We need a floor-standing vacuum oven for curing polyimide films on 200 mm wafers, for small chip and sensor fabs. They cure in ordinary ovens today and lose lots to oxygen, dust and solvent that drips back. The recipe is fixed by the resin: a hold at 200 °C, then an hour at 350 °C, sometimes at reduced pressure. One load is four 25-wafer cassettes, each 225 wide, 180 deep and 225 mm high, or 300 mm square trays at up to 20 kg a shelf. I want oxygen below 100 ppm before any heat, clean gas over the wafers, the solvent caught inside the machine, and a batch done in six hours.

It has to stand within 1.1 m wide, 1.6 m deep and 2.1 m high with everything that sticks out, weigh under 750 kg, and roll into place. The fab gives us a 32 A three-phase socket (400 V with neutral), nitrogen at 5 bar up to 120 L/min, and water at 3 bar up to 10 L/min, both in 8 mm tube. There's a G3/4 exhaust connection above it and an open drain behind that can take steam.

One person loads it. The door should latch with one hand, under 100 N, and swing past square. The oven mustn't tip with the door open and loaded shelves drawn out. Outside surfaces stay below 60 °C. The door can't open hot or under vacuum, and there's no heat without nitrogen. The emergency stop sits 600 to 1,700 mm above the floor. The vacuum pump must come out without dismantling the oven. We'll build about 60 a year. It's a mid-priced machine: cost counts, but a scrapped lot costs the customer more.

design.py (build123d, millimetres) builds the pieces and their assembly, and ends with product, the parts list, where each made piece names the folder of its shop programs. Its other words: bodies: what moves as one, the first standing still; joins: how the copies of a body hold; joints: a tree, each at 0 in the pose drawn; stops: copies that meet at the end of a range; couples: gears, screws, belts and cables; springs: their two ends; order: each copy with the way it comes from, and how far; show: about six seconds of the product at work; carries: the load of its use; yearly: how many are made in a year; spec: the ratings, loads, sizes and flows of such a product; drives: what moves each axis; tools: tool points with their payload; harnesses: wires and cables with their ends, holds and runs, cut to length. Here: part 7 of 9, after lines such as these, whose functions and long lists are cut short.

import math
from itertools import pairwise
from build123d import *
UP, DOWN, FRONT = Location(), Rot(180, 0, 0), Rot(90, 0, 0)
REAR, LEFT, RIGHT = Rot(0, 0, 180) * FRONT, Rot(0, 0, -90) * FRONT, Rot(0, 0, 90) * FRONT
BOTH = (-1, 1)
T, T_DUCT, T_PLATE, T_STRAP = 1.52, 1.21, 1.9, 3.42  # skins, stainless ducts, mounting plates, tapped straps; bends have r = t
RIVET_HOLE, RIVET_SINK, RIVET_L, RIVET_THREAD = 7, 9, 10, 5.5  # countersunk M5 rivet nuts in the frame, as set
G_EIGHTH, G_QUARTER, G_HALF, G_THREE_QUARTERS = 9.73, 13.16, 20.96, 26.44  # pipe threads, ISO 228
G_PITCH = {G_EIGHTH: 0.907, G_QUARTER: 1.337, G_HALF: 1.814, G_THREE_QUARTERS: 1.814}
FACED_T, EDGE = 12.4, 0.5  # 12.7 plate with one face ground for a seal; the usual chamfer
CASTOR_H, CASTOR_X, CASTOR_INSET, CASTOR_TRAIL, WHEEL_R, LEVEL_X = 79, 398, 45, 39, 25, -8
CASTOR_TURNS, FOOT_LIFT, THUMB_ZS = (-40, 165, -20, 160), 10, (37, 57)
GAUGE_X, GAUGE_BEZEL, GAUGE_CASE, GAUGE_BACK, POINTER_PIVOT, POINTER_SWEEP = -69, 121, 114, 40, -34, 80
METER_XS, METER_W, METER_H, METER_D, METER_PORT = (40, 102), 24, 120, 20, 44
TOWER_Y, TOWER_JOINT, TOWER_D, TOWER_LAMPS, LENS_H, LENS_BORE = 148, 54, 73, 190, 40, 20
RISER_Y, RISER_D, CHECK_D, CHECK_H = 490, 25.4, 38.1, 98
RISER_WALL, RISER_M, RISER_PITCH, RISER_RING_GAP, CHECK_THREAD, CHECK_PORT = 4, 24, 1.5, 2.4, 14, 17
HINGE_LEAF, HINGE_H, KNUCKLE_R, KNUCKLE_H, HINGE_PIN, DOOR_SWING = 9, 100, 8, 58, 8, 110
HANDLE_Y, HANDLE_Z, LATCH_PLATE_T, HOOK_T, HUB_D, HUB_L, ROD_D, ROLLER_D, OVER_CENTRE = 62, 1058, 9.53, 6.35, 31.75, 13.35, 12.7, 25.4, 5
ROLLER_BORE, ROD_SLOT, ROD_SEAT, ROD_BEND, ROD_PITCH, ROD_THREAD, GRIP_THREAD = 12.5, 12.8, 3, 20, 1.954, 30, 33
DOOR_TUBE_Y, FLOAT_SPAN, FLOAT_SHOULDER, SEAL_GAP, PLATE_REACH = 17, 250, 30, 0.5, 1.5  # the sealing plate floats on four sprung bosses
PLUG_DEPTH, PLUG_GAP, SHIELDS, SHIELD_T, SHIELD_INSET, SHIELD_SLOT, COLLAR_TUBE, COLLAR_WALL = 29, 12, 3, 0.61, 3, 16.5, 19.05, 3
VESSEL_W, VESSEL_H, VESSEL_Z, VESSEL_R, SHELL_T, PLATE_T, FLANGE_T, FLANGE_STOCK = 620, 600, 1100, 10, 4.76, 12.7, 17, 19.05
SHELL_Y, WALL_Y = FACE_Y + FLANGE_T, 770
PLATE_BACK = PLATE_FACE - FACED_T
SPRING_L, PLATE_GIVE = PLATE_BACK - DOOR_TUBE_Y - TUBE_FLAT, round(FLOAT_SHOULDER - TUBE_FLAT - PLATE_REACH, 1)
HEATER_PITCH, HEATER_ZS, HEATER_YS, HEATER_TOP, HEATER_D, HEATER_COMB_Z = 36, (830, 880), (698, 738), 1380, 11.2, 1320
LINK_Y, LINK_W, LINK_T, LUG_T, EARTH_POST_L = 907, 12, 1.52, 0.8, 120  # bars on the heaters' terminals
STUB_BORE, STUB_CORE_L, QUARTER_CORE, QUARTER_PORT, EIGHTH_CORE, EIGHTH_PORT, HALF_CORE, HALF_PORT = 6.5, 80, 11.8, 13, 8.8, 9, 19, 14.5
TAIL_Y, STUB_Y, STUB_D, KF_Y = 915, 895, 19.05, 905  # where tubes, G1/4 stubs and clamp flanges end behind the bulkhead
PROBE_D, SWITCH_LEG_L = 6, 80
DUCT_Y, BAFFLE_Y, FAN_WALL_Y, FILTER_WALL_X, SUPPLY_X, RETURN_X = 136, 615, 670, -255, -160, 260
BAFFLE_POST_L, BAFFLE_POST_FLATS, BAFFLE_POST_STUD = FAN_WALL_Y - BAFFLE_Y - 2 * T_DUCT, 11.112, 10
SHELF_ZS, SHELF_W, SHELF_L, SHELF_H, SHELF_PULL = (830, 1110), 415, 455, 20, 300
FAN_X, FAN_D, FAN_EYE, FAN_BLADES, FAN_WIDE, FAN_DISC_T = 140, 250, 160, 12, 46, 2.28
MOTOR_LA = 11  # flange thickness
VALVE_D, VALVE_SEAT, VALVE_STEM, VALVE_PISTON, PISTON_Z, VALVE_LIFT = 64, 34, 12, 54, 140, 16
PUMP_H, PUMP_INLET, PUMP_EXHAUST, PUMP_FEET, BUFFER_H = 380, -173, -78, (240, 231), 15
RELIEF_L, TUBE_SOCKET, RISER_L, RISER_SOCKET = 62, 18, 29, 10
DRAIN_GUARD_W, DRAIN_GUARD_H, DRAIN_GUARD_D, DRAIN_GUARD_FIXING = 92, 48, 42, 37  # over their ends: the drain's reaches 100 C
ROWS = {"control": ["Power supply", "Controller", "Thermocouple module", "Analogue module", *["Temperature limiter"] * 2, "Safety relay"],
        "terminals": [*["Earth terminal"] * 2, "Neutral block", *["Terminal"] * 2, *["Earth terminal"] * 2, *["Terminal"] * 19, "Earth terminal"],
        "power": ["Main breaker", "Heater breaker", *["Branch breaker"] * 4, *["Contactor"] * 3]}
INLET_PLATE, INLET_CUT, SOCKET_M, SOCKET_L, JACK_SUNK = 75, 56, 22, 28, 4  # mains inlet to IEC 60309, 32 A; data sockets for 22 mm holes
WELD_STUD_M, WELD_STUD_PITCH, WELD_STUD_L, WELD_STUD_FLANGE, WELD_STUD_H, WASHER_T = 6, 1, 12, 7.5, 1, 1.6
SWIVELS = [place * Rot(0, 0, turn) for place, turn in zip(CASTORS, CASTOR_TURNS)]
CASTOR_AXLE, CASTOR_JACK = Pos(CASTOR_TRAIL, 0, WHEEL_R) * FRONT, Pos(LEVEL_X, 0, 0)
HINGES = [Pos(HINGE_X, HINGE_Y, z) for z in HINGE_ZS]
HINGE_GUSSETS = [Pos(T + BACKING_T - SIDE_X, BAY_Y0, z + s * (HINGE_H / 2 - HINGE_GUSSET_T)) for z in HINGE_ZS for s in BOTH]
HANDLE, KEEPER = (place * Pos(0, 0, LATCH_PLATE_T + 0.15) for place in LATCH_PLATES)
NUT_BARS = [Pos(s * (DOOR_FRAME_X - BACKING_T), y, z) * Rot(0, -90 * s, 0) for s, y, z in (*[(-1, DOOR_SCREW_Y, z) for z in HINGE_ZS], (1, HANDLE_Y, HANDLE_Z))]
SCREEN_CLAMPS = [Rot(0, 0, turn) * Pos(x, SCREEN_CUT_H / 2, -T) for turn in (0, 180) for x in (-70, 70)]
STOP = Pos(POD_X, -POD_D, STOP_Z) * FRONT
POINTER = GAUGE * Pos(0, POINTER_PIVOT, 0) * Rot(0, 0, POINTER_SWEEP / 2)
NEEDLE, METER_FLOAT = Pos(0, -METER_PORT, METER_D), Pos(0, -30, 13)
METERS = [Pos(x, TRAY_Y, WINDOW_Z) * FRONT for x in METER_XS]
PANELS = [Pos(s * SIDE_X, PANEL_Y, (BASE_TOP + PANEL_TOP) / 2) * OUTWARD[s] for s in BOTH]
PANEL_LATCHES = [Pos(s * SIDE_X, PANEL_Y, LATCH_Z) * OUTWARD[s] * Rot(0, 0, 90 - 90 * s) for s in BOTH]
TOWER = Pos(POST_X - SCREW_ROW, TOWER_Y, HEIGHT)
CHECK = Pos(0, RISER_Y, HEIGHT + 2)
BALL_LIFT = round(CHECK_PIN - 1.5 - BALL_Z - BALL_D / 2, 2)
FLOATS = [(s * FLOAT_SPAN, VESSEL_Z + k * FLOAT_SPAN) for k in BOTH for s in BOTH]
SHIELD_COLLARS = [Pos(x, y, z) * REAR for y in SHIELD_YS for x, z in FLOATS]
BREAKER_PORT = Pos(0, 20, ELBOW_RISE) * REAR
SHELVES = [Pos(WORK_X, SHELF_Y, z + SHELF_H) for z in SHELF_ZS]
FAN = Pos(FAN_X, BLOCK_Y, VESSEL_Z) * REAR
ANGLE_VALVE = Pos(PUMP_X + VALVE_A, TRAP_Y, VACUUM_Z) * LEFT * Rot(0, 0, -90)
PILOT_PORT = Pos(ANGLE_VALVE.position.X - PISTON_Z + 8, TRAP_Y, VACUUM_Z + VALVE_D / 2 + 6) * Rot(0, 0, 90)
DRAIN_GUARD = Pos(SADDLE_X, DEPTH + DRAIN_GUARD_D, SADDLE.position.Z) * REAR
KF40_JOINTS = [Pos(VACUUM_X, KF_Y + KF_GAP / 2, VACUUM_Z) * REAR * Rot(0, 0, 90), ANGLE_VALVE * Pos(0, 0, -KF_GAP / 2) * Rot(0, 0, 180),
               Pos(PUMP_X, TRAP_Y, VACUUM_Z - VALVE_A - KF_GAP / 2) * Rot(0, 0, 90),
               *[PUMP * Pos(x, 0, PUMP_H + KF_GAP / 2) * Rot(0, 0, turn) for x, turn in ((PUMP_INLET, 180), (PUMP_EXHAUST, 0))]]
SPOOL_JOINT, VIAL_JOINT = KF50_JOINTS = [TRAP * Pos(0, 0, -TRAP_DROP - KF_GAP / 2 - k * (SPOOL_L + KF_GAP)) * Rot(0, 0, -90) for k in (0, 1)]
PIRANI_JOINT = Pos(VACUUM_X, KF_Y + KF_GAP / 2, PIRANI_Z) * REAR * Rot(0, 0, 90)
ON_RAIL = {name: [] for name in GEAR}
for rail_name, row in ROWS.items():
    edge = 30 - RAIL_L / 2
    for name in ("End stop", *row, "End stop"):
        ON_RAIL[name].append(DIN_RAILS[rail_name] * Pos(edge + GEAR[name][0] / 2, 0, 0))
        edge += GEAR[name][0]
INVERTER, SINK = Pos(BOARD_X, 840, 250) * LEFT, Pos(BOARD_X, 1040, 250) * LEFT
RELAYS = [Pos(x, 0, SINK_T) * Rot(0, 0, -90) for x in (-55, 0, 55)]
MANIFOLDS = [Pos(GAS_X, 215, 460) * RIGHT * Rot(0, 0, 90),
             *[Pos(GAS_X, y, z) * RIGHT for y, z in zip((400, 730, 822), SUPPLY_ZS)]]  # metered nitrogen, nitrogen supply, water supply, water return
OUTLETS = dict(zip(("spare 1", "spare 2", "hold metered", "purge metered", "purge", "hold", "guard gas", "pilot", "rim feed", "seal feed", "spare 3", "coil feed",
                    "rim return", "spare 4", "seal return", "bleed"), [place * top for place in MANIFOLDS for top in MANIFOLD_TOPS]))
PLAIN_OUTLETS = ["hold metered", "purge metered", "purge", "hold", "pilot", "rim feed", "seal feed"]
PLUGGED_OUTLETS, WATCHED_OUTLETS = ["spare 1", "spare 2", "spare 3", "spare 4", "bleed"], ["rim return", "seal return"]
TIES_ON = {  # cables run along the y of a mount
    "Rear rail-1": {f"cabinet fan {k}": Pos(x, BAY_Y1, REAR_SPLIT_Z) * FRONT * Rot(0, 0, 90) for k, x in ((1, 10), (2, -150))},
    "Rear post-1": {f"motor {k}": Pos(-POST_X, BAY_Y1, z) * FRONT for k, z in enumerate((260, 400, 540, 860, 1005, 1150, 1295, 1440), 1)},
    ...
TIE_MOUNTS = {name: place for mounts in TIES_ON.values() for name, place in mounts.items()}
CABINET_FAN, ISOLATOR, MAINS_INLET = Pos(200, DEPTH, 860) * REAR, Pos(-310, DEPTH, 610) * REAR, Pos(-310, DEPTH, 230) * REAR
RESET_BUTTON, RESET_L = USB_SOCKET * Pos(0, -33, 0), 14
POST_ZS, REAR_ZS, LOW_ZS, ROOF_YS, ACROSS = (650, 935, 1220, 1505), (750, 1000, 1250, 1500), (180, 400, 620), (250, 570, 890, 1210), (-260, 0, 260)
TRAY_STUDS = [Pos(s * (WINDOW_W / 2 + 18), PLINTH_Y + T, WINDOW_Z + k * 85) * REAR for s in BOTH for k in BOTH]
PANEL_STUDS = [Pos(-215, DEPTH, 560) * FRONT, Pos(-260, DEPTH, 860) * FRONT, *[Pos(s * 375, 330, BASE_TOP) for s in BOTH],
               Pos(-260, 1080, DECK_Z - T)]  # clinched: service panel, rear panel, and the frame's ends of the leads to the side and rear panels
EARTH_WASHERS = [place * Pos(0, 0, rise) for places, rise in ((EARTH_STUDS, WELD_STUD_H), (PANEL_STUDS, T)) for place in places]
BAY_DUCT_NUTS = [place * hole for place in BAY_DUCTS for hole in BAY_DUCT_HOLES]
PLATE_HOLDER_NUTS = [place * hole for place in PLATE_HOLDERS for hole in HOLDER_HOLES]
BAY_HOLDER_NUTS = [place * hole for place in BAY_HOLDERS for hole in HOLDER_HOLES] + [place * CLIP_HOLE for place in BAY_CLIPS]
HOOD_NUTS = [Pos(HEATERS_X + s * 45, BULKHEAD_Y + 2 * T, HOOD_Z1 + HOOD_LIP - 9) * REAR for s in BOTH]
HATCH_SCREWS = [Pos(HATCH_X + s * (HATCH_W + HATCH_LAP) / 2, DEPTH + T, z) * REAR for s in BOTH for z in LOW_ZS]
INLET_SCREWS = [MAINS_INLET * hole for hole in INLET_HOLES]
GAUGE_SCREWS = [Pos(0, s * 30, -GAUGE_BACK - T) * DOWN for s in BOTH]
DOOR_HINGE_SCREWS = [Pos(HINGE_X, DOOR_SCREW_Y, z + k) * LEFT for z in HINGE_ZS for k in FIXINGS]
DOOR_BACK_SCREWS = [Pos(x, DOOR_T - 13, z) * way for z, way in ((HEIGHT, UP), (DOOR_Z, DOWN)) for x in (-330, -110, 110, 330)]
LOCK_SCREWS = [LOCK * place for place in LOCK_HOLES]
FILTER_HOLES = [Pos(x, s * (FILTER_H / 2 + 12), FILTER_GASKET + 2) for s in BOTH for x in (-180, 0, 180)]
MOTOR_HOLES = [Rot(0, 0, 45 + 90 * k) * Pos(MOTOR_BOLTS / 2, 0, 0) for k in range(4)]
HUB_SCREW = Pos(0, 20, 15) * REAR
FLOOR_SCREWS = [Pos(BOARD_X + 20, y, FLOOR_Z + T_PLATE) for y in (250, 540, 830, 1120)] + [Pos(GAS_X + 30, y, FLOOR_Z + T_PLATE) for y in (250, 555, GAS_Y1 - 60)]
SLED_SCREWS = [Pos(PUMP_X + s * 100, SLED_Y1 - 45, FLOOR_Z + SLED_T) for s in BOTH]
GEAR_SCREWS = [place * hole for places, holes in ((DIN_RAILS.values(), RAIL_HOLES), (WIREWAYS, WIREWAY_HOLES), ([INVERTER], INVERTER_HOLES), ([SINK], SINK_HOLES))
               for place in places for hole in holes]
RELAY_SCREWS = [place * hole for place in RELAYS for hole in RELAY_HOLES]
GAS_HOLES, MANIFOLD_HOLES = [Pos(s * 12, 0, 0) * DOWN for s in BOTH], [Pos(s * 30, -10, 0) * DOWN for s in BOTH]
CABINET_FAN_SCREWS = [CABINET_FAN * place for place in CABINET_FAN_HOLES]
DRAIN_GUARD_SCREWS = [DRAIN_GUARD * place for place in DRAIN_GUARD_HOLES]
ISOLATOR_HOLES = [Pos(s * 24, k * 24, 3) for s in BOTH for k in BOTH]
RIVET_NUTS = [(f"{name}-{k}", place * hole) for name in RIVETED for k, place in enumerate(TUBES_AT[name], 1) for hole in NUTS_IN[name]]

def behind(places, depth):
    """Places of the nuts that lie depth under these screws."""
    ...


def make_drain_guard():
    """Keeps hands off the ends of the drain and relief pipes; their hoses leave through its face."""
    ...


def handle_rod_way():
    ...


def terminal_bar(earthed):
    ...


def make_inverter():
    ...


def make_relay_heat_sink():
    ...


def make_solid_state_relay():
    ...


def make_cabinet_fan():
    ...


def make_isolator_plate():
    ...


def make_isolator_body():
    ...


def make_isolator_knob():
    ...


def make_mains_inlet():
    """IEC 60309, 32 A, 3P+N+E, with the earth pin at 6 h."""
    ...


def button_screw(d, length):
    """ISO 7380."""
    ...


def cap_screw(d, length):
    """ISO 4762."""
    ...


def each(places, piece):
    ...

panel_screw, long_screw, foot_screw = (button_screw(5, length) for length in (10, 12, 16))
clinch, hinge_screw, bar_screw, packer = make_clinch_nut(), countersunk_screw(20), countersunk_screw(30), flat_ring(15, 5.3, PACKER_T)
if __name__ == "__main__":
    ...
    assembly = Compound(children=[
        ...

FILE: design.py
        *each(ON_RAIL["Earth terminal"], terminal_bar(True)),  # Earth terminal bar
        INVERTER * make_inverter(),  # Fan inverter-1
        SINK * make_relay_heat_sink(),  # Relay heat sink-1
        *each([SINK * place for place in RELAYS], make_solid_state_relay()),  # Solid state relay
        *each([SINK * place for place in RELAY_SCREWS], button_screw(4, 10)),  # Relay screw
        CABINET_FAN * make_cabinet_fan(),  # Cabinet fan-1
        *each(CABINET_FAN_SCREWS, long_screw),  # Cabinet fan screw
        *each(behind(CABINET_FAN_SCREWS, 6 + T), clinch),  # Cabinet fan nut
        DRAIN_GUARD * make_drain_guard(),  # Drain guard-1
        *each(DRAIN_GUARD_SCREWS, cap_screw(5, 50)),  # Drain guard screw
        *each(behind(DRAIN_GUARD_SCREWS, DRAIN_GUARD_D + T), clinch),  # Drain guard nut
        ISOLATOR * make_isolator_body(),  # Isolator body-1
        ISOLATOR * make_isolator_plate(),  # Isolator plate-1
        ISOLATOR * make_isolator_knob(),  # Isolator knob-1
        *each([ISOLATOR * place for place in ISOLATOR_HOLES], button_screw(4, 12)),  # Isolator screw
        MAINS_INLET * make_mains_inlet(),  # Mains inlet-1
        *each(INLET_SCREWS, long_screw),  # Inlet screw
        *each(behind(INLET_SCREWS, 6 + T), clinch),  # Inlet nut
    ])


# ======== Product

CABINET, POD_GREY, STAINLESS, ZINC, BLACK, IVORY = "#cfcfcc paint", "#8f8e96 paint", "stainless steel", "zinc steel", "black plastic", "#ece8dc plastic"
ABOVE, BELOW, BEFORE, BEHIND, FROM_LEFT, FROM_RIGHT = [0, 0, 1], [0, 0, -1], [0, -1, 0], [0, 1, 0], [-1, 0, 0], [1, 0, 0]


def made(material, finish, *names, **more):
    return {name: {"folder": name.lower().replace(" ", "_"), "material": material, "finish": finish, **more} for name in names}


def standard(size, *names, **more):
    return {name: {"bought": size, **more} for name in names}


def bought(title, material, finish, grams, threads=(), **more):
    return {"bought": title, "material": material, "finish": finish, "grams": grams, "threads": list(threads), **more}


def point(place):
    return [round(value, 3) for value in place.position]


def axis(place):
    return [round(value, 6) for value in place.z_axis.direction]


def tapped(places, d, pitch, length, male=False):
    """Threads that run from each place along its -z."""
    return [{"male": male, "d": d, "pitch": pitch, "from": point(place), "to": point(place * Pos(0, 0, -length))} for place in places]


def stud(d, pitch, length, top=0):
    return tapped([Pos(0, 0, top)], d, pitch, length, True)


def copies(name, first, last=None):
    """Copies from first to last; or, given a count or a list of places, all of them."""
    if last is None:
        first, last = 1, first if isinstance(first, int) else len(first)
    return [f"{name}-{k}" for k in range(first, last + 1)]


def listed(items):
    return [name for item in items for name in ([item] if isinstance(item, str) else item)]


def joined(kind, base, *others):
    return [[other, base, kind] for other in listed(others)]


def paired(kind, these, those):
    return [[a, b, kind] for a, b in zip(these, those)]


def put(way, travel, *names):
    return {"put": listed(names), "from": way, "travel": travel}


def led(path, *names):
    return {"put": listed(names), "path": path}


def clamped(size, k, *onward):
    return [led([[30 * value for value in axis(CLAMPED[size, k][0] * side)], *onward], f"KF{size} {half}-{k}") for half, side in (("clamp jaw", FRONT), ("clamp", REAR))]


def earthed(*points):
    """Washer and nut go on these earth studs, which all point one way."""
    return [put(axis(EARTH_WASHERS[points[0] - 1]), 30, [f"Earth {name}-{k}" for k in points]) for name in ("washer", "nut")]


def group(name, first, *steps):
    return {"group": name, "steps": [{"put": listed([first])}, *steps]}


def joint(name, kind, on, place, way=None, moves=None, **more):
    return {"name": name, "type": kind, "on": on, "moves": moves or name, "at": point(place), "axis": way or axis(place), **more}


def mount(name):
    return f"Tie mount-{list(TIE_MOUNTS).index(name) + 1}"


def mounts_on(base):
    return [mount(name) for name in TIES_ON[base]]


def rail_row(k):
    """The units that snap onto the k-th top-hat rail between its end stops, from the rear."""
    row = list(ROWS.values())[k - 1]
    return [[f"{piece}-{row[:n + 1].count(name)}" for piece in (name, f"{name} bar") if piece in PIECES] for n, name in enumerate(row)]


CASTOR = "levelling swivel castor, 50 mm wheel, M12 stem, 300 kg"
PANEL_LATCH = "quarter-turn latch, M22 housing, grip 40"
LIGHT_TOWER = "LED light tower, 3 colours and buzzer, folding foot, 24 V 5 W"
FILTER_GAUGE = "differential pressure gauge 0 to 500 Pa, 121 mm bezel, case rated for full vacuum"
FLOW_METER = "acrylic flow meter with needle valve, nitrogen at 1.5 bar, scales to 100 and 20 L/min"
TOUCH_PANEL = "touch panel 7 inch, cut-out 192 x 138, RS-485, 24 V 7 W"
STOP_BUTTON = "emergency stop button 22 mm, 38 mm head, twist release, 2 NC"
TERMINAL, EARTH_TERMINAL = "rail terminal 6.2 wide, up to 6 mm2, 32 A", "rail earth terminal 6.2 wide, up to 6 mm2"
FAN_MOTOR = "IEC induction motor 71 B14, 0.55 kW, 2800 rpm, 230/400 V"
FAN_BEARING = "deep groove ball bearing 6005-2Z/C3, 25 x 47 x 12"  # C3: tight on a warm shaft, in a water-cooled block
COUPLING = "jaw coupling 19, 40 x 66, bore 14, 17 N m"
MAIN_SWITCH = "lockable main switch, 4-pole, 400 V 32 A, shrouded terminals, 64 mm plate"
VACUUM_VALVE = "bellows angle valve KF40 with pneumatic cylinder, opened by 5 bar, shut by spring"
ROLLER_BEARING = "drawn cup needle bearing HK1212, 12 x 18 x 12"  # it bears 2.6 kN on the 40 HRC shoulder of its screw
WOOL = "mineral wool slab 100 kg/m3, 700 C, foil wrapped, cut to size"
HEPA = "high-temperature HEPA filter H13, 500 C, ceramic sealant, flanged stainless frame, 440 x 520 x 78"
CASTOR_PARTS = ("Castor head", "Castor body", "Castor wheel", "Castor thumb wheel", "Castor foot")
TOWER_TOP = ["Tower housing-1", "Green lens-1", "Amber lens-1", "Red lens-1"]
CLAMPED = {(40, 1): (KF40_JOINTS[0], "Vacuum port-1", "Trap stub-1"), (40, 2): (KF40_JOINTS[1], "Trap stub-2", "Angle valve-1"),
           (40, 3): (KF40_JOINTS[2], "Angle valve-1", "Vacuum hose-1"),
           (40, 4): (KF40_JOINTS[3], "Vacuum hose-1", "Scroll pump-1"), (40, 5): (KF40_JOINTS[4], "Scroll pump-1", "Exhaust flange-1"),
           (50, 1): (SPOOL_JOINT, "Trap body-1", "Trap spool-1"), (50, 2): (VIAL_JOINT, "Trap spool-1", "Trap vial-1"),
           (16, 1): (PIRANI_JOINT, "Pirani port-1", "Pirani gauge-1")}
SIDES = {1: "Left", 2: "Right"}
BULKHEAD_STUDS = copies("Bay duct stud", BAY_DUCT_NUTS) + copies("Bay holder stud", BAY_HOLDER_NUTS) + copies("Hood stud", HOOD_NUTS)
IN_OUTLET = {"guard gas": "Guard gas orifice-1", "coil feed": "Coil orifice-1",
             **{name: copy for piece, names in (("Manifold fitting", PLAIN_OUTLETS), ("Manifold plug", PLUGGED_OUTLETS), ("Flow switch", WATCHED_OUTLETS))
                for name, copy in zip(names, copies(piece, names))}}
MANIFOLD_FITTINGS = [[IN_OUTLET[name] for name in list(OUTLETS)[4 * k:4 * k + 4]] for k in range(len(MANIFOLDS))]
IN_MANIFOLD_END = ["Nitrogen flow switch-1", *copies("Manifold end fitting", MANIFOLDS[1:])]
HALF_STUD, QUARTER_STUD, EIGHTH_STUD = stud(G_HALF, G_PITCH[G_HALF], 12), stud(G_QUARTER, G_PITCH[G_QUARTER], 7), stud(G_EIGHTH, G_PITCH[G_EIGHTH], 7)

PIECES = {
    **made("mild steel S235", CABINET, "Plinth end", "Plinth side", "Pump bearer", "Sled guide", "Beam sleeve", "Castor pad", "Front post", "Rear post", "Bulkhead post",
           "Latch post", "Deck side rail", "Left top rail", "Right top rail",
           "Deck cross rail", "Lock rail", "Vessel beam", "Rear rail", "Rear top rail", "Hinge backing", "Hinge gusset", "Keeper backing", "Cover strap", "Hinge bar",
           "Door tube", "Latch bar"),
    **made("steel DC01", CABINET, "Floor pan", "Deck", "Left skin", "Right skin", "Left panel", "Right panel", "Roof", "Rear panel", "Service panel", "Front cover", "Window rim",
           "Door pan", "Pump hatch", "Drain guard"),
    **made("steel DC01", POD_GREY, "Control pod", "Screen seat", "Screen cheek"),
    **made("mild steel S235", POD_GREY, "Pod strap"),
    **made("mild steel S235", ZINC, "Pod rail"),
    **made("steel DC01", "#0f55c0 paint", "Instrument tray"),
    **made("galvanised steel DX51D", ZINC, "Bulkhead", "Gauge clamp", "Gear plate", "Gas plate", "Terminal hood"),
    **made("stainless steel 304", STAINLESS, "Fascia", "Door back", "Sealing plate", "Plate boss", "Pan spacer", "Inner pan", "Cabinet leaf", "Door leaf", "Latch plate",
           "Cam hook", "Handle hub",
           "Lower shell", "Upper shell", "Door flange", "Rear wall", "Vessel rib", "Vessel foot", "Rim tube", "Guard gas pipe", "Cooling coil", "Coil comb", "Port stub",
           "Tap tube", "Filter wall", "Duct cleat",
           "Fan wall", "Back baffle", "Supply wall", "Return wall", "Shelf rail", "Shelf", "Fan neck", "Neck flange", "Fan hub", "Fan disc", "Fan blade", "Fan shroud",
           "Wheel washer", "Pump exhaust pipe", "Heater comb", "Earth post", "Inlet ring", "Neck gusset"),
    **made("stainless steel 304", STAINLESS, "Handle rod", threads=tapped([Pos(handle_rod_way()[-1]) * FRONT], ROD_D, ROD_PITCH, ROD_THREAD, True)),
    **made("stainless steel 304", STAINLESS, "Exhaust riser", threads=stud(24, 1.5, CHECK_THREAD, RISER_L)),
    **made("stainless steel 304", STAINLESS, "Exhaust valve body", threads=tapped([DOWN], 24, 1.5, CHECK_THREAD) + tapped([Pos(0, 0, CHECK_H)], 26.44, 1.814, 17)),
    **made("stainless steel 304", STAINLESS, "Plenum post", threads=tapped([Pos(0, 0, WALL_Y - FAN_WALL_Y)], 5, 0.8, 12)),
    **made("stainless steel 304", STAINLESS, "Baffle post", threads=stud(5, 0.8, 10) + tapped([Pos(0, 0, BAFFLE_POST_L)], 5, 0.8, 12)),
    **made("stainless steel 420", STAINLESS, "Fan shaft"),
    **made("stainless steel 304", STAINLESS, "Plate spring"),
    **made("aluminium 6061-T6", "aluminium", "Bearing block", "Bearing spacer", "Motor lantern", "Trap body", "Trap stub", "Manifold"),
    **made("aluminium 5052-H32", "aluminium", "Trap baffle"),
    **made("phosphor bronze", "bronze", "Keeper roller"),
    **made("brass C260", "nickel", "Star bar", "Phase link"),
    **made("acetal (POM)", BLACK, "Handle grip", threads=tapped([DOWN], ROD_D, ROD_PITCH, GRIP_THREAD)),
    **made("stainless steel 304", STAINLESS, "Heat shield", "Shield collar", "Locating foot", "Foot web", "Foot bush", "Filter seat bar", "Coil drain pipe", "Vent pipe",
           "Relief pipe"),
    **made("mild steel S235", CABINET, "Lower door tube"),
    **made("mild steel S235", ZINC, "Pump sled"),
    **made("galvanised steel DX51D", ZINC, "Door shim"),
    **made("stainless steel 304", STAINLESS, "Liner half", "Liner ring", "Liner skid", "Rim strip", "Coil sleeve", "Foot shim"),
    **made("stainless steel 420", STAINLESS, "Wheel sleeve"),
    **made("mild steel S235", CABINET, "Door stiffener", "Setting lug"),
    **made("mild steel S235", ZINC, "Nut bar"),
    **made("aluminium 6061-T6", "aluminium", "Seal spacer", "Trap jacket"),
    **made("aluminium 6063-T6", "aluminium", "Trap core"),

    # Screws with a short grip, and those of pivots and of the fan drive, are locked by a nylon patch; those inside the hot vessel are bare
    **standard("ISO7380 M5x10 with nylon patch", "Gauge screw", "Door back screw", "Tongue screw", "Elbow screw", "Pod screw", "Pod rail screw", "Gas plate screw", "Floor screw",
               "Gear screw", "Hatch screw", finish=STAINLESS),
    **standard("ISO7380 M5x12 with nylon patch", "Skin front screw", "Skin rear screw", "Skin top screw", "Fascia screw", "Roof screw", "Rear panel screw",
               "Service panel screw", "Sled screw", "Cabinet fan screw", finish=STAINLESS),
    **standard("ISO7380 M5x16 with nylon patch", "Holder screw", "Tower screw", "Bulkhead screw", "Gear plate screw", "Gas top screw", finish=STAINLESS),
    **standard("ISO7380 M5x16", "Filter side screw", finish=STAINLESS), **standard("ISO4762 M5x35", "Saddle screw", finish=STAINLESS),
    **standard("ISO7380 M5x10", "Duct screw", finish=STAINLESS),
    **standard("ISO7380 M5x12", "Inner pan screw", "Filter screw", "Inlet screw", finish=STAINLESS),
    **standard("ISO7380 M6x10", "Earth screw", finish=STAINLESS), **standard("ISO4032 M4", "Link nut", finish=STAINLESS),
    **standard("ISO7380 M4x10", "Relay screw"), **standard("ISO7380 M4x12", "Isolator screw"),
    **standard("ISO10642 M6x20 with nylon patch", "Cabinet hinge screw", finish=STAINLESS),
    **standard("ISO10642 M6x30 with nylon patch", "Door hinge screw", "Latch screw", finish=STAINLESS), **standard("ISO4762 M6x45 with nylon patch", "Setting screw"),
    **standard("CLINCH M5", "Floor nut", "Sled nut", "Elbow nut", "Gear nut", "Cabinet fan nut", "Hatch nut", "Inlet nut", "Skin nut", "Drain guard nut"),
    **standard("CLINCH M5", "Fascia nut", "Door back nut", "Filter nut", "Duct nut", material="stainless steel 17-4PH", finish=STAINLESS),  # hard enough for 304 sheet
    **standard("ISO4762 M5x10 with nylon patch", "Cover screw", "Pod peg screw"), **standard("ISO4762 M5x50 with nylon patch", "Lock screw", "Drain guard screw"),
    **standard("ISO4017 M6x16 with nylon patch", "Motor screw"), **standard("ISO4762 M6x40 with nylon patch", "Block screw"),
    **standard("ISO4762 M6x20 with nylon patch", "Lantern screw"),
    **standard("ISO4762 M8x55", "Wheel screw", material="stainless steel 304", finish=STAINLESS), **standard("ISO4762 M8x55", "Foot bolt"),
    **standard("ISO4026 M5x10 with nylon patch", "Coupling screw"),
    **standard("ISO4032 M5", "Bay duct nut", "Plate holder nut", "Bay holder nut", "Hood nut"), **standard("ISO4032 M6", "Tray nut", "Earth nut"),
    **standard("ISO7040 M8", "Pump nut"),
    **standard("ISO4035 M14x1.5", "Flow meter nut"), **standard("ISO4035 M16x1.5", "Heater nut", "Union nut", material="stainless steel 316", finish=STAINLESS),
    **standard("STUD M5x12", "Bay duct stud", "Plate holder stud", "Bay holder stud", "Hood stud"), **standard("STUD M6x12", "Panel earth stud"),
    **standard("ISO7089 M6", "Tray washer", "Earth washer"),
    **standard("DIN6799 6", "Hinge clip", finish=STAINLESS),
    **standard("BALL 22", "Check ball", finish=STAINLESS),
    **standard("ORING 15x3", "Seat ring", material="rubber FFKM"), **standard("ORING 16x3", "Riser ring", material="rubber FFKM"),
    **standard("ORING 66x3", "Block ring", material="rubber FFKM"),
    "Bearing inner ring": bought(FAN_BEARING, "bearing steel 100Cr6", "steel", 30),
    "Bearing outer ring": bought(FAN_BEARING, "bearing steel 100Cr6", "steel", 50),
    "Rivet nut": bought("blind rivet nut M5, countersunk head, knurled, sheet 1.5-3.5, steel", "steel", ZINC, 1.8,
                        tapped([Pos(0, 0, RIVET_THREAD - RIVET_L)], 5, 0.8, RIVET_THREAD), set=True),
    "Foot nut": bought("all-metal lock nut M8, ISO 7042, class 8", "steel", ZINC, 5, tapped([DOWN], 8, 1.25, 8)),
    "Handle stop": bought("hardened dowel pin 8 m6 x 55, stainless C1, ISO 8734", "hardened stainless steel 420, 50 HRC", STAINLESS, 21),
    "Foot washer": bought("clamping washer DIN 6340 M8, 23 x 4, hardened", "steel", "blackened steel", 11),
    "Foot pad": bought("mica heat barrier pad 46 x 40 x 6, 500 C, 400 N/mm2", "mica", "#a89f8c paint", 23),
    "Wheel lock washer": bought("wedge-locking washer pair M8, 13.5 x 2, stainless", "stainless steel", STAINLESS, 1.2),
    "Inner pan lock washer": bought("wedge-locking washer pair M5, 9 x 1.8, stainless", "stainless steel", STAINLESS, 0.5),
    "Inner pan washer": bought("wide washer 5.3 x 20 x 1.5, stainless", "stainless steel", STAINLESS, 3.5),
    "Handle bush": bought("wrapped composite bush 12 x 14 x 15", "mild steel strip with sintered bronze and PTFE lining", "tin-plated steel", 4.6),
    "Roller bearing cup": bought(ROLLER_BEARING, "case-hardened sheet steel", "bright steel", 5.5),
    "Roller bearing needles": bought(ROLLER_BEARING, "bearing steel 100Cr6 needles in a steel cage", "bright steel", 4.5),
    "Heater seal": bought("metal C-ring 21 x 1.6, nickel alloy 718, silver plated, 650 C", "nickel alloy", "nickel", 0.4),
    "Heater washer": bought("disc spring DIN 2093 A 31.5 x 16.3 x 1.75, nickel alloy 718, 600 C, 3.7 kN", "nickel alloy", "nickel", 8),
    **{name: bought("spacer washer 5.3 x 15 x 2", "steel", ZINC, 2.4) for name in ("Bulkhead packer", "Plate packer")},  # or the next thickness, to suit the gap
    **{name: bought("weld stud M6 x 12, ISO 13918 PT, steel 4.8, copper plated", "mild steel S235", "copper plated steel", 2.4, stud(6, 1, WELD_STUD_L - 2, WELD_STUD_L))
       for name in ("Tray stud", "Earth stud")},
    "Latch pivot": bought("shoulder screw 12 x 20, M10, ISO 7379, 12.9, with nylon patch", "steel", "blackened steel", 40, stud(10, 1.5, 16)),
    "Plate guide screw": bought("shoulder screw 12 x 30, M10, ISO 7379, 12.9, with threadlocker for 230 C", "steel", "blackened steel", 49, stud(10, 1.5, 16)),
    "Hinge pin": bought("headed pin 8 m6 x 102.5, grooved for a DIN 6799 clip, hardened stainless", "stainless steel", STAINLESS, 42),
    "Check pin": bought("grooved pin ISO 8740 3 x 36, stainless A2", "stainless steel", STAINLESS, 2),
    "Wave washer": bought("wave spring washer for a 47 mm bearing, 46.6 x 39.2 x 0.6, 90 N", "spring steel", "bright steel", 2.3, flexible=True),
    "Hinge bush": bought("flanged plain bush 8 x 10 x 10, flange 15", "bronze", "bronze", 3),
    "Wheel key": bought("parallel key DIN6885 A 6 x 6 x 20", "stainless steel", STAINLESS, 5),
    "Coupling key": bought("parallel key DIN6885 A 5 x 5 x 20", "steel", "steel", 4),
    "Lip seal": bought("rotary shaft seal 25 x 40 x 7, PTFE lip in a stainless case, dry running, 10 bar", "PTFE", STAINLESS, 22),

    "Castor head": bought(CASTOR, "steel", ZINC, 130, stud(12, 1.75, 12, CASTOR_H + 12)),
    "Castor body": bought(CASTOR, "aluminium", "#ece8dc paint", 380),
    "Castor wheel": bought(CASTOR, "PA6", BLACK, 55),
    "Castor thumb wheel": bought(CASTOR, "PA6", "#8e2018 plastic", 25, tapped([Pos(0, 0, THUMB_ZS[1])], 12, 1.75, THUMB_ZS[1] - THUMB_ZS[0])),
    "Castor foot": bought(CASTOR, "steel", "black rubber", 80, stud(12, 1.75, 38, 50)),
    "Panel latch": bought(PANEL_LATCH, "zinc", "#a5a5a3 paint", 70, stud(22, 1.5, 30)),
    "Panel latch key": bought(PANEL_LATCH, "zinc", "chrome", 35),
    "Panel latch cam": bought(PANEL_LATCH, "steel", ZINC, 28),
    "Panel latch nut": bought("panel nut M22 x 1.5", "steel", ZINC, 8, tapped([DOWN], 22, 1.5, 4)),
    "Tower foot": bought(LIGHT_TOWER, "ABS", IVORY, 50),
    "Tower housing": bought(LIGHT_TOWER, "ABS", IVORY, 230),
    "Green lens": bought(LIGHT_TOWER, "PC", "#2f9e4a plastic", 60),
    "Amber lens": bought(LIGHT_TOWER, "PC", "#f0a81c plastic", 60),
    "Red lens": bought(LIGHT_TOWER, "PC", "#c8231e plastic", 60),
    "Door elbow": bought("flanged elbow for 18.5 mm corrugated conduit", "PA6", BLACK, 45),
    "Base elbow": bought("elbow gland M20 for 18.5 mm corrugated conduit", "PA6", BLACK, 25, stud(20, 1.5, 10)),
    "Base elbow nut": bought("gland lock nut M20 x 1.5", "PA6", BLACK, 2, tapped([DOWN], 20, 1.5, 6)),
    "Gauge case": bought(FILTER_GAUGE, "aluminium", "black paint", 440, tapped([place * Pos(0, 0, -T) for place in GAUGE_SCREWS], 5, 0.8, 10)),
    "Gauge dial": bought(FILTER_GAUGE, "aluminium", "white paint", 20),
    "Gauge mask": bought(FILTER_GAUGE, "ABS", "#77736f plastic", 10),
    "Gauge window": bought(FILTER_GAUGE, "acrylic", "clear", 20),
    "Gauge pointer": bought(FILTER_GAUGE, "aluminium", "#b3202a paint", 1),
    "Flow meter back": bought(FLOW_METER, "acrylic", "white plastic", 45, tapped([Pos(0, s * METER_PORT, 0) for s in BOTH], 14, 1.5, 16, True)),
    "Flow meter body": bought(FLOW_METER, "acrylic", "clear", 40, tapped([NEEDLE], 8, 0.75, 5)),
    "Flow meter knob": bought(FLOW_METER, "brass", BLACK, 15, stud(8, 0.75, 10, 5)),
    "Flow meter float": bought(FLOW_METER, "stainless steel", STAINLESS, 0.5),
    "Touch panel": bought(TOUCH_PANEL, "ABS", BLACK, 480),
    "Touch screen": bought(TOUCH_PANEL, "glass", "#3a3c3e paint", 60),
    "Screen clamp": bought("panel clamp clip for touch panel", "steel", ZINC, 5),
    "Stop guard": bought("guard collar for 22 mm emergency stop, 68 x 33", "PA6", "#f2d21b plastic", 25),
    "Stop body": bought(STOP_BUTTON, "PA6", BLACK, 15, stud(22, 1.5, 14)),
    "Stop head": bought(STOP_BUTTON, "PA6", "#b5141e plastic", 15),
    "Stop contacts": bought(STOP_BUTTON, "PA6", BLACK, 30),
    **{name: bought("fixing ring M22 x 1.5", "PA6", BLACK, 2, tapped([DOWN], 22, 1.5, 6)) for name in ("Stop ring", "Socket ring")},
    "USB socket": bought("USB-A panel coupler for a 22 mm hole", "PA6", BLACK, 14, stud(SOCKET_M, 1.5, SOCKET_L)),
    "Network socket": bought("RJ45 panel coupler for a 22 mm hole, Cat6, screened", "PA6", BLACK, 16, stud(SOCKET_M, 1.5, SOCKET_L)),
    "Tower grommet": bought("grommet 9 for a 14 mm hole in 2.5 mm wall", "rubber EPDM", "black rubber", 1.3),
    **{name: bought("grommet 14 for a 22 mm hole", "rubber EPDM", "black rubber", 2) for name in ("Pod grommet", "Lock grommet")},
    "Deck gland": bought("cable gland M25 x 1.5 with multi-hole seal, IP68", "PA6", BLACK, 18, stud(25, 1.5, 10)),
    "Deck gland nut": bought("gland lock nut M25 x 1.5", "PA6", BLACK, 3, tapped([DOWN], 25, 1.5, 6)),
    "Reset button": bought("piezo push button 22 mm, blue, 1 NO, 24 V 0.2 A", "aluminium", "#1f4fb0 paint", 15, stud(SOCKET_M, 1.5, RESET_L)),
    **{name: bought("grommet 25 for a 36 mm hole", "silicone", "black rubber", 4) for name in ("Exhaust grommet", "Roof grommet")},
    "Door lock": bought("safety door switch 40 x 190, rear entry, locked by spring, 1300 N, 24 V", "PA6-GF30", "#c0281e plastic", 420),
    "Lock tongue": bought("flat actuator tongue for safety door switch, for radii from 100", "stainless steel", STAINLESS, 28),

    "Inner gasket": bought("door gasket, 8 mm hollow silicone cord, 1 wall, 70 Shore A, spliced ring 2520 long", "silicone", "black rubber", 68),
    "Outer gasket": bought("door gasket, 8 mm hollow silicone cord, 1 wall, 70 Shore A, spliced ring 2670 long", "silicone", "black rubber", 72),
    **{name: bought(WOOL, "mineral wool", "aluminium", grams)
       for name, grams in (("Floor wool", 4500), ("Roof wool", 5700), ("Left wool", 6600), ("Right wool", 6600), ("Rear wool", 3300), ("Door wool", 4300))},

    "Heater": bought("tubular heater 230 V 1700 W, 11.2 mm nickel alloy sheath, M16 bushes", "stainless steel", STAINLESS, 780,
                     tapped([Pos(0, WALL_Y, z) * FRONT for z in HEATER_ZS], 16, 1.5, FACED_T + 12, True)
                     + tapped([Pos(0, TAIL_Y, z) * REAR for z in HEATER_ZS], 4, 0.7, TAIL_Y - LINK_Y, True)),
    "HEPA filter": bought(HEPA, "stainless steel", STAINLESS, 5400),
    "Filter pleats": bought(HEPA, "glass fibre paper", "white fabric", 600),
    "Filter gasket": bought("glass fibre gasket 3 mm, 550 C", "glass fibre felt", "white fabric", 60),
    **{name: bought("thermocouple type K, 6 x 320, G1/4", "stainless steel", STAINLESS, 95, stud(G_QUARTER, G_PITCH[G_QUARTER], 12))
       for name in ("Work thermocouple", "Filter thermocouple")},
    "Heater thermocouple": bought("mineral-insulated thermocouple type K, bendable nickel alloy sheath 1.5 x 235", "nickel alloy", STAINLESS, 3, flexible=True),
    "Probe gland": bought("vacuum-tight compression gland G1/4 with terminal head, for a 1.5 sheath", "stainless steel", STAINLESS, 47, stud(G_QUARTER, G_PITCH[G_QUARTER], 12)),
    "Probe band": bought("metal tie band 8 x 0.25, nickel alloy 600", "nickel alloy", "nickel", 0.7, flexible=True),
    "Oxygen sensor": bought("zirconia oxygen sensor, 1 ppm to 25 %, G1/4, 24 V 8 W", "stainless steel", STAINLESS, 160, stud(G_QUARTER, G_PITCH[G_QUARTER], 12)),
    "Wafer cassette": bought("steel cassette with 25 wafers of 200 mm", "stainless steel", STAINLESS, 2300, prop=True),

    "Motor housing": bought(FAN_MOTOR, "aluminium", "grey paint", 5280, tapped(MOTOR_HOLES, 6, 1, MOTOR_LA)),
    "Motor cowl": bought(FAN_MOTOR, "mild steel", "black paint", 180),
    "Motor shaft": bought(FAN_MOTOR, "steel C45", "steel", 540),
    "Coupling hub": bought(COUPLING, "aluminium", "aluminium", 75, tapped([HUB_SCREW], 5, 0.8, 10.7)),
    "Coupling spider": bought(COUPLING, "TPU", "#c0281e plastic", 8),
    "Scroll pump": bought("dry scroll pump 35 m3/h, KF40, 230 V 520 W", "aluminium", "#8a9096 paint", 47600),
    "Pump buffer": bought("rubber-metal buffer 30 x 15, two M8 studs", "steel", "black rubber", 40, stud(8, 1.25, 6) + stud(8, 1.25, 31, BUFFER_H + 31)),
    "Angle valve": bought(VACUUM_VALVE, "aluminium", "aluminium", 820, tapped([ANGLE_VALVE.inverse() * PILOT_PORT], G_EIGHTH, G_PITCH[G_EIGHTH], EIGHTH_PORT)),
    "Angle valve poppet": bought(VACUUM_VALVE, "stainless steel", STAINLESS, 280),
    "Vacuum hose": bought("corrugated stainless vacuum hose, KF40 ends, 250 long, 0.2 wall", "stainless steel", STAINLESS, 190, flexible=True),
    "Vacuum port": bought("long weld flange KF40, 135 long", "stainless steel 304", STAINLESS, 340),
    "Pirani port": bought("long weld flange KF16, 135 long", "stainless steel 304", STAINLESS, 130),
    "Exhaust flange": bought("weld flange KF40 for 1 inch tube", "stainless steel 304", STAINLESS, 170),
    "Pirani gauge": bought("Pirani vacuum sensor KF16, 0.05 Pa to 1 bar, 24 V 1 W", "stainless steel", "#3c4650 plastic", 120),
    "Trap vial": bought("glass condensate vial KF50, 130 mL", "glass", "clear", 130),
    "Trap spool": bought("straight pipe KF50, 140 long", "stainless steel 304", STAINLESS, 620),
    "Relief valve": bought("in-line poppet relief valve, G1/2 to 1/2 inch tube, opens at 35 mbar, vacuum tight, FFKM seat", "stainless steel", STAINLESS, 170, HALF_STUD),
    "Vent fitting": bought("compression fitting, G1/2 to 3/4 inch tube", "stainless steel", STAINLESS, 130, HALF_STUD),
    "Pipe saddle": bought("half of a twin pipe clamp for 1/2 inch tube, aluminium", "aluminium", "aluminium", 28),
    **{f"KF{size} ring": bought(f"centering ring KF{size}, stainless with silicone O-ring", "stainless steel", STAINLESS, grams) for size, grams in ((16, 5), (40, 13), (50, 20))},
    **{f"KF{size} {half}": bought(f"hinged wing-nut clamp for KF{size}", "aluminium", "aluminium", grams) for size, grams in ((16, 22), (40, 38), (50, 60))
       for half in ("clamp", "clamp jaw")},
    "Solenoid valve": bought("solenoid valve, normally closed, 8 mm push-in, 24 V 6 W", "brass", BLACK, 320, tapped(GAS_HOLES, 5, 0.8, 10)),
    "Pilot valve": bought("solenoid valve 3/2 with silencer, normally vented, 8 mm push-in, 24 V 6 W", "brass", BLACK, 330, tapped(GAS_HOLES, 5, 0.8, 10)),
    "Guard gas orifice": bought("push-in fitting G1/8, 8 mm tube, with 0.2 mm orifice, 2 L/min at 5 bar", "stainless steel", STAINLESS, 17, EIGHTH_STUD),
    "Coil orifice": bought("push-in fitting G1/8, 8 mm tube, with 1.6 mm orifice, 2 L/min of water at 3 bar", "stainless steel", STAINLESS, 17, EIGHTH_STUD),
    "Coil tee": bought("compression tee, 1/2 inch tube to 8 mm hose and G1/8", "stainless steel", STAINLESS, 75, tapped([BREAKER_PORT], G_EIGHTH, G_PITCH[G_EIGHTH], EIGHTH_PORT)),
    "Vacuum breaker": bought("vacuum breaker for steam coils, G1/8, metal seat, 260 C", "stainless steel", STAINLESS, 28, EIGHTH_STUD),
    "Coil union": bought("compression union, 1/2 inch tube, metal ferrules, 530 C", "stainless steel", STAINLESS, 85),
    "Nitrogen check valve": bought("spring-loaded non-return fitting G1/4, 8 mm tube, opens at 1.5 bar, vacuum tight, FFKM seat", "stainless steel", STAINLESS, 52, QUARTER_STUD),
    "Nitrogen regulator": bought("filter regulator with gauge, 0.5 to 7 bar, 8 mm push-in", "aluminium", "#8a9096 paint", 290, tapped(GAS_HOLES, 5, 0.8, 10)),
    "Manifold end fitting": bought("push-in fitting G1/4, 8 mm tube, stainless, FKM", "stainless steel", STAINLESS, 22, QUARTER_STUD),
    "Stub fitting": bought("push-in swivel elbow G1/4, 8 mm tube, stainless, FKM", "stainless steel", STAINLESS, 36, QUARTER_STUD),
    **{name: bought("push-in swivel elbow G1/8, 8 mm tube, stainless, FKM", "stainless steel", STAINLESS, 30, EIGHTH_STUD) for name in ("Pilot fitting", "Jacket fitting")},
    **{name: bought("push-in fitting G1/8, 8 mm tube, stainless, FKM", "stainless steel", STAINLESS, 15, EIGHTH_STUD) for name in ("Block fitting", "Manifold fitting")},
    **{name: bought("screw plug DIN 906 R1/8", "stainless steel", STAINLESS, 4, EIGHTH_STUD) for name in ("Block plug", "Manifold plug")},
    "Vented switch": bought("vacuum switch G1/4, stainless diaphragm, 125 C, closes above -20 mbar, 24 V 0.5 A", "stainless steel", STAINLESS, 60, QUARTER_STUD),
    "Flow switch": bought("in-line water flow switch, 8 mm push-in to G1/8, closes above 1 L/min, 24 V 1 A", "stainless steel", STAINLESS, 65, EIGHTH_STUD),
    "Nitrogen flow switch": bought("in-line gas flow switch, G1/4 to 8 mm push-in, closes above 8 L/min, 24 V 1 A", "stainless steel", STAINLESS, 70, QUARTER_STUD),
    "Cooling leg": bought("finned cooling adapter for pressure instruments, G1/4 male to female, 80 long, 300 C", "stainless steel", STAINLESS, 105,
                          QUARTER_STUD + tapped([Pos(0, 0, SWITCH_LEG_L)], G_QUARTER, G_PITCH[G_QUARTER], QUARTER_PORT)),
    "Tie mount": bought("self-adhesive cable tie mount 28 x 28", "PA6", "white plastic", 2),
    "Hose holder": bought("clip strip for six tubes of 8 mm", "PP", BLACK, 18),
    "Hose clip": bought("twin clip for tubes of 8 mm", "PP", BLACK, 8),
    "Bay duct": bought("slotted wiring duct 40 x 60, 680 long", "PVC", "#8a8f94 plastic", 190),
    **{name: bought("grommet 14 for a 22 mm hole in 2 mm sheet", "rubber EPDM", "black rubber", 2) for name in ("Gear plate grommet", "Gas plate grommet")},
    **{name: bought(f"compression elbow, {size} inch tube to 8 mm hose", "stainless steel", STAINLESS, grams)
       for name, size, grams in (("Rim reducer", "3/8", 50), ("Guard gas elbow", "1/4", 40))},
    "Bulkhead union": bought("bulkhead compression union, 8 mm tube, M16 x 1.5", "stainless steel", STAINLESS, 70, stud(16, 1.5, 22)),

    "Top-hat rail": bought("top-hat rail 35 x 7.5, EN 60715, 400 long", "steel", ZINC, 135),
    "Wiring duct": bought("slotted wiring duct 40 x 60, 920 long", "PVC", "#8a8f94 plastic", 260),
    "Wiring duct lid": bought("lid for a wiring duct 40 wide, 920 long", "PVC", "#8a8f94 plastic", 85),
    "Bay duct lid": bought("lid for a wiring duct 40 wide, 680 long", "PVC", "#8a8f94 plastic", 63),
    **{name: bought(title, "PA6", finish, grams) for name, title, finish, grams in (
        ("End stop", "end stop clip for 35 mm rail", "#8a8f94 plastic", 10), ("Power supply", "rail power supply 24 V 5 A 120 W", "aluminium", 600),
        ("Controller", "PLC CPU, 14 in, 10 out, 110 wide, 24 V 12 W", "#4b545c plastic", 420),
        ("Thermocouple module", "PLC module, 4 thermocouple inputs, 24 V 2 W", "#4b545c plastic", 180),
        ("Analogue module", "PLC module, 4 analogue in with current-limited sensor supply, 2 analogue out, 8 relay out, 24 V 4 W", "#4b545c plastic", 190),
        ("Temperature limiter", "safety temperature limiter (cut-out), type K, 24 V 3 W", "#d8d8d4 plastic", 160),
        ("Safety relay", "safety relay, 2 channels, monitored manual reset, 3 NO, 24 V 2 W", "#f2d21b plastic", 190),
        ("Neutral block", "neutral distribution block, 10 ways up to 6 mm2, 63 A, finger safe", "#2a62c8 plastic", 60), ("Main breaker", "circuit breaker 3-pole C25 400 V", "#d8d8d4 plastic", 340),
        ("Heater breaker", "circuit breaker 3-pole B20 400 V", "#d8d8d4 plastic", 340), ("Branch breaker", "circuit breaker 1-pole C10 230 V", "#d8d8d4 plastic", 115),
        ("Contactor", "contactor 3-pole 25 A, NC mirror contact, coil 24 V DC with suppressor", "#4b545c plastic", 530))},
    "Terminal": bought(TERMINAL, "PA6", "#8a8f94 plastic", 5),
    "Terminal bar": bought(TERMINAL, "brass", "brass", 4),
    "Earth terminal": bought(EARTH_TERMINAL, "PA6", "#7fb238 plastic", 5),
    "Earth terminal bar": bought(EARTH_TERMINAL, "brass", "brass", 10),
    "Fan inverter": bought("frequency inverter 0.75 kW, 230 V, 4.2 A, with a run relay, 72 x 143 x 138", "PC-ABS", "#4b545c plastic", 900),
    "Relay heat sink": bought("heat sink 190 x 110 x 50 for three solid state relays, 0.9 K/W", "aluminium", "aluminium", 1100,
                              tapped([place * Pos(0, 0, -3) for place in RELAY_SCREWS], 4, 0.7, 9)),
    "Solid state relay": bought("solid state relay 40 A, 48 to 480 V AC, control 3 to 32 V DC", "PBT-GF30", BLACK, 110),
    "Cabinet fan": bought("screw-on filter fan with flat grille, 177 cut-out, 105 m3/h, 230 V 19 W", "ABS", "#cfcfcc plastic", 900),
    "Isolator body": bought(MAIN_SWITCH, "PA6", BLACK, 190, tapped([place * Pos(0, 0, -3 - T) for place in ISOLATOR_HOLES], 4, 0.7, 9)),
    "Isolator plate": bought(MAIN_SWITCH, "PA6", "#f2d21b plastic", 15),
    "Isolator knob": bought(MAIN_SWITCH, "PA6", "#c0281e plastic", 20),
    "Mains inlet": bought("mains inlet plug IEC 60309, 3P+N+E, 400 V 32 A, flange 75 x 75", "PA6", "#c0281e plastic", 220),
}

BODIES = {
    "cabinet": ["Plinth end-1"],
    "door": listed(["Door pan-1", "Door back-1", "Hinge bar-1", "Latch bar-1", "Door wool-1", "Latch plate-1", "Latch pivot-1", "Handle stop-1", "Door elbow-1",
                    "Control pod-1", "Screen seat-1", "Pod strap-1", "USB socket-1", "Socket ring-1", mounts_on("Hinge bar-1"),
                    "Door tube-1", "Lower door tube-1", "Reset button-1", "Socket ring-3",
                    *[copies(name, NUT_BARS) for name in ("Door shim", "Nut bar", "Setting lug", "Setting screw")],
                    "Earth stud-1", "Earth washer-1", "Earth nut-1", "Pod grommet-1", "Touch panel-1", "Touch screen-1", "Stop guard-1", "Stop body-1", "Stop ring-1",
                    "Stop contacts-1", copies("Door hinge screw", DOOR_HINGE_SCREWS),
                    *[copies(name, DOOR_BACK_SCREWS) for name in ("Door back screw", "Door back nut")],
                    *[copies(name, 4) for name in ("Plate spring", "Hinge bush", "Pod rail screw", "Screen clamp")],
                    *[copies(name, 2) for name in ("Door leaf", "Latch screw", "Door stiffener", "Elbow screw", "Elbow nut", "Screen cheek",
                                                   "Pod rail", "Pod screw", "Pod peg screw")]]),
    "sealing plate": listed(["Sealing plate-1", "Inner pan-1", copies("Heat shield", SHIELDS), copies("Shield collar", SHIELD_COLLARS),
                             *[copies(name, FLOATS) for name in ("Plate boss", "Plate guide screw", "Pan spacer", "Inner pan screw", "Inner pan washer", "Inner pan lock washer")]]),
    "handle": ["Cam hook-1", "Handle hub-1", "Handle rod-1", "Handle grip-1", "Handle bush-1", "Lock tongue-1", *copies("Tongue screw", 2)],
    "keeper roller": ["Keeper roller-1", "Roller bearing cup-1", "Roller bearing needles-1"],
    "stop button": ["Stop head-1"],
    "fan": listed(["Fan shaft-1", "Fan hub-1", "Fan disc-1", "Fan shroud-1", "Wheel key-1", "Wheel washer-1", "Wheel lock washer-1", "Wheel screw-1", "Coupling key-1",
                   "Wheel sleeve-1", "Coupling spider-1", "Motor shaft-1", copies("Fan blade", FAN_BLADES),
                   *[copies(name, 2) for name in ("Bearing inner ring", "Coupling hub", "Coupling screw")]]),
    "vacuum valve": ["Angle valve poppet-1"],
    "check ball": ["Check ball-1"],
    "pointer": ["Gauge pointer-1"],
    "light tower": TOWER_TOP,
    "main switch": ["Isolator knob-1"],
}
JOINTS = [
    joint("door", "hinge", "cabinet", HINGES[0], BELOW, range=[0, DOOR_SWING], after={"handle": 90}),
    joint("handle", "hinge", "door", HANDLE, FROM_LEFT, range=[0, 90], holds_by="hand"),
    joint("sealing plate", "slide", "door", Pos(0, PLATE_BACK, VESSEL_Z), BEHIND, range=[-PLATE_GIVE, PLATE_REACH],
          after={"handle": 90, "door": DOOR_SWING}),  # with the door shut, the flange ends its travel at SEAL_GAP
    joint("keeper roller", "hinge", "cabinet", KEEPER),
    joint("stop button", "slide", "door", STOP, BEHIND, range=[0, 5], holds_by=["Stop body-1", "Stop head-1"]),
    joint("fan", "hinge", "cabinet", FAN, BEFORE),
    joint("vacuum valve", "slide", "cabinet", ANGLE_VALVE, range=[0, VALVE_LIFT]),
    joint("check ball", "slide", "cabinet", CHECK, range=[0, BALL_LIFT], holds_by="load"),
    joint("pointer", "hinge", "cabinet", POINTER, BEHIND, range=[0, POINTER_SWEEP], holds_by="load"),
    joint("light tower", "hinge", "cabinet", TOWER * Pos(0, 0, TOWER_JOINT), FROM_LEFT, range=[0, 90], holds_by=["Tower foot-1", "Tower housing-1"]),
    joint("main switch", "hinge", "cabinet", ISOLATOR, range=[0, 90], holds_by=["Isolator body-1", "Isolator knob-1"]),
]
for k, side in SIDES.items():
    BODIES |= {f"shelf {k}": [f"Shelf-{k}", f"Wafer cassette-{k}"], f"needle {k}": [f"Flow meter knob-{k}"], f"float {k}": [f"Flow meter float-{k}"],
               f"panel {k}": [f"{side} panel-1", f"Panel latch-{k}", f"Panel latch nut-{k}", *[f"Earth {name}-{k + 3}" for name in ("stud", "washer", "nut")]],
               f"panel latch {k}": [f"Panel latch key-{k}", f"Panel latch cam-{k}"]}
    JOINTS += [joint(f"shelf {k}", "slide", "cabinet", SHELVES[k - 1], BEFORE, range=[0, SHELF_PULL], after={"handle": 90, "door": DOOR_SWING}, comes_out=True),
               joint(f"needle {k}", "screw", "cabinet", METERS[k - 1] * NEEDLE, pitch=0.75, range=[0, 1080]),
               joint(f"float {k}", "slide", "cabinet", METERS[k - 1] * METER_FLOAT, ABOVE, range=[0, 50], holds_by="load"),
               joint(f"panel {k}", "slide", "cabinet", PANELS[k - 1], range=[0, 100], after={f"panel latch {k}": 90}, loose=True),
               joint(f"panel latch {k}", "hinge", f"panel {k}", PANEL_LATCHES[k - 1], range=[0, 90], holds_by=[f"Panel latch-{k}", f"Panel latch key-{k}"])]
for k, place in enumerate(SWIVELS, 1):
    BODIES |= {f"swivel {k}": [f"Castor body-{k}"], f"wheel {k}": [f"Castor wheel-{k}"], f"thumb wheel {k}": [f"Castor thumb wheel-{k}"], f"foot {k}": [f"Castor foot-{k}"]}
    JOINTS += [joint(f"swivel {k}", "hinge", "cabinet", place), joint(f"wheel {k}", "hinge", f"swivel {k}", place * CASTOR_AXLE),
               joint(f"thumb wheel {k}", "hinge", f"swivel {k}", place * CASTOR_JACK, BELOW, range=[0, round(FOOT_LIFT / 1.75 * 360)]),
               joint(f"foot {k}", "slide", f"swivel {k}", place * CASTOR_JACK, range=[0, FOOT_LIFT])]  # it also winds 4 further down, to jack the oven off the wheel

JOINS = [
    *joined("weld", "Plinth end-1", copies("Plinth side", 2), copies("Castor pad", 1, 2)),
    *joined("weld", "Plinth end-2", copies("Plinth side", 2), copies("Castor pad", 3, 4), copies("Rear post", 2)),
    *[join for k, side in SIDES.items() for join in (
        *joined("weld", f"Plinth side-{k}", copies("Pump bearer", 2), "Floor pan-1", f"Front post-{k}", f"Latch post-{k}", f"Castor pad-{k}", f"Castor pad-{k + 2}"),
        *joined("weld", f"Deck side rail-{k}", copies("Vessel beam", 2), "Lock rail-1", "Deck cross rail-1",
                *[f"{post} post-{k}" for post in ("Front", "Rear", "Latch", "Bulkhead")]),
        *joined("weld", f"{side} top rail-1", *[f"{post} post-{k}" for post in ("Front", "Rear", "Bulkhead")]),
        *joined("weld", f"Rear post-{k}", "Rear rail-1", "Rear top rail-1"))],
    *[join for k in (1, 2) for join in joined("weld", f"Vessel beam-{k}", copies("Beam sleeve", 2 * k - 1, 2 * k))], *joined("weld", "Floor pan-1", copies("Sled guide", 2)),
    *joined("weld", "Front post-1", copies("Hinge backing", 2), copies("Hinge gusset", HINGE_GUSSETS)), ["Keeper backing-1", "Front post-2", "weld"],
    *[join for k in (1, 2) for join in joined("weld", f"Hinge backing-{k}", copies("Hinge gusset", 2 * k - 1, 2 * k))],
    *[[f"Rivet nut-{k}", tube, "stake"] for k, (tube, _) in enumerate(RIVET_NUTS, 1)],  # each is pulled until its neck folds
    *joined("weld", "Deck-1", "Lock rail-1", "Deck cross rail-1", copies("Vessel beam", 2)),
    *[join for base in TIES_ON for join in joined("glue", base, mounts_on(base))],
    ["Floor pan-1", "Earth stud-2", "weld"], ["Deck cross rail-1", "Earth stud-3", "weld"], *[[f"{side} panel-1", f"Earth stud-{k + 3}", "weld"] for k, side in SIDES.items()],
    *paired("press", copies("Panel earth stud", PANEL_STUDS), ("Service panel-1", "Rear panel-1", "Floor pan-1", "Floor pan-1", "Deck-1")),
    *joined("press", "Bulkhead-1", BULKHEAD_STUDS), *joined("press", "Gas plate-1", copies("Plate holder stud", PLATE_HOLDER_NUTS)),
    *[[f"{duct} lid-{k}", f"{duct}-{k}", "snap"] for duct in ("Wiring duct", "Bay duct") for k in (1, 2)],
    *joined("weld", "Front cover-1", copies("Cover strap", 2), copies("Window rim", 2)),
    *[["Front cover-1", name, "weld"] for name in copies("Tray stud", TRAY_STUDS)],

    *[join for sheet, name, places in (("Floor pan", "Floor", FLOOR_SCREWS), ("Floor pan", "Sled", SLED_SCREWS), ("Fascia", "Fascia", ACROSS),
                                       ("Door back", "Door back", DOOR_BACK_SCREWS), ("Right skin", "Skin", LOCK_SCREWS),
                                       ("Door pan", "Elbow", 2), ("Service panel", "Hatch", HATCH_SCREWS), ("Service panel", "Inlet", INLET_SCREWS),
                                       ("Filter wall", "Filter", FILTER_HOLES), ("Filter wall", "Duct", 2), ("Gear plate", "Gear", GEAR_SCREWS), ("Rear panel", "Cabinet fan", 4),
                                       ("Rear panel", "Drain guard", DRAIN_GUARD_SCREWS))
      for join in joined("press", f"{sheet}-1", copies(f"{name} nut", places))],

    *[join for bar in ("Hinge bar-1", "Latch bar-1") for join in joined("weld", bar, "Door tube-1", "Lower door tube-1")], ["Door pan-1", "Earth stud-1", "weld"],
    *paired("weld", copies("Door stiffener", 2), ("Lower door tube-1", "Door tube-1")), *paired("weld", copies("Setting lug", 3), ("Hinge bar-1", "Hinge bar-1", "Latch bar-1")),
    ["Handle bush-1", "Handle hub-1", "press"], ["Roller bearing cup-1", "Keeper roller-1", "press"],
    *joined("weld", "Sealing plate-1", copies("Plate boss", FLOATS), copies("Pan spacer", FLOATS)),
    *joined("weld", "Control pod-1", "Screen seat-1", copies("Screen cheek", 2), "Pod strap-1"), *joined("weld", "Screen seat-1", copies("Screen cheek", 2)),
    *joined("weld", "Handle hub-1", "Cam hook-1", "Handle rod-1"), ["Handle stop-1", "Latch bar-1", "press"],
    *paired("press", copies("Hinge pin", 2), copies("Cabinet leaf", 2)), *paired("snap", copies("Hinge clip", 2), copies("Hinge pin", 2)),
    *joined("press", "Door leaf-1", copies("Hinge bush", 1, 2)),
    *joined("press", "Door leaf-2", copies("Hinge bush", 3, 4)),
    *joined("clamp", "Touch panel-1", copies("Screen clamp", SCREEN_CLAMPS)), ["Touch screen-1", "Touch panel-1", "glue"],

    *joined("weld", "Lower shell-1", "Upper shell-1", "Door flange-1", "Rear wall-1", "Liner ring-1", copies("Vessel rib", 1, 3)),
    *joined("weld", "Upper shell-1", "Door flange-1", "Rear wall-1", "Liner ring-2", copies("Vessel rib", 4, 6)),
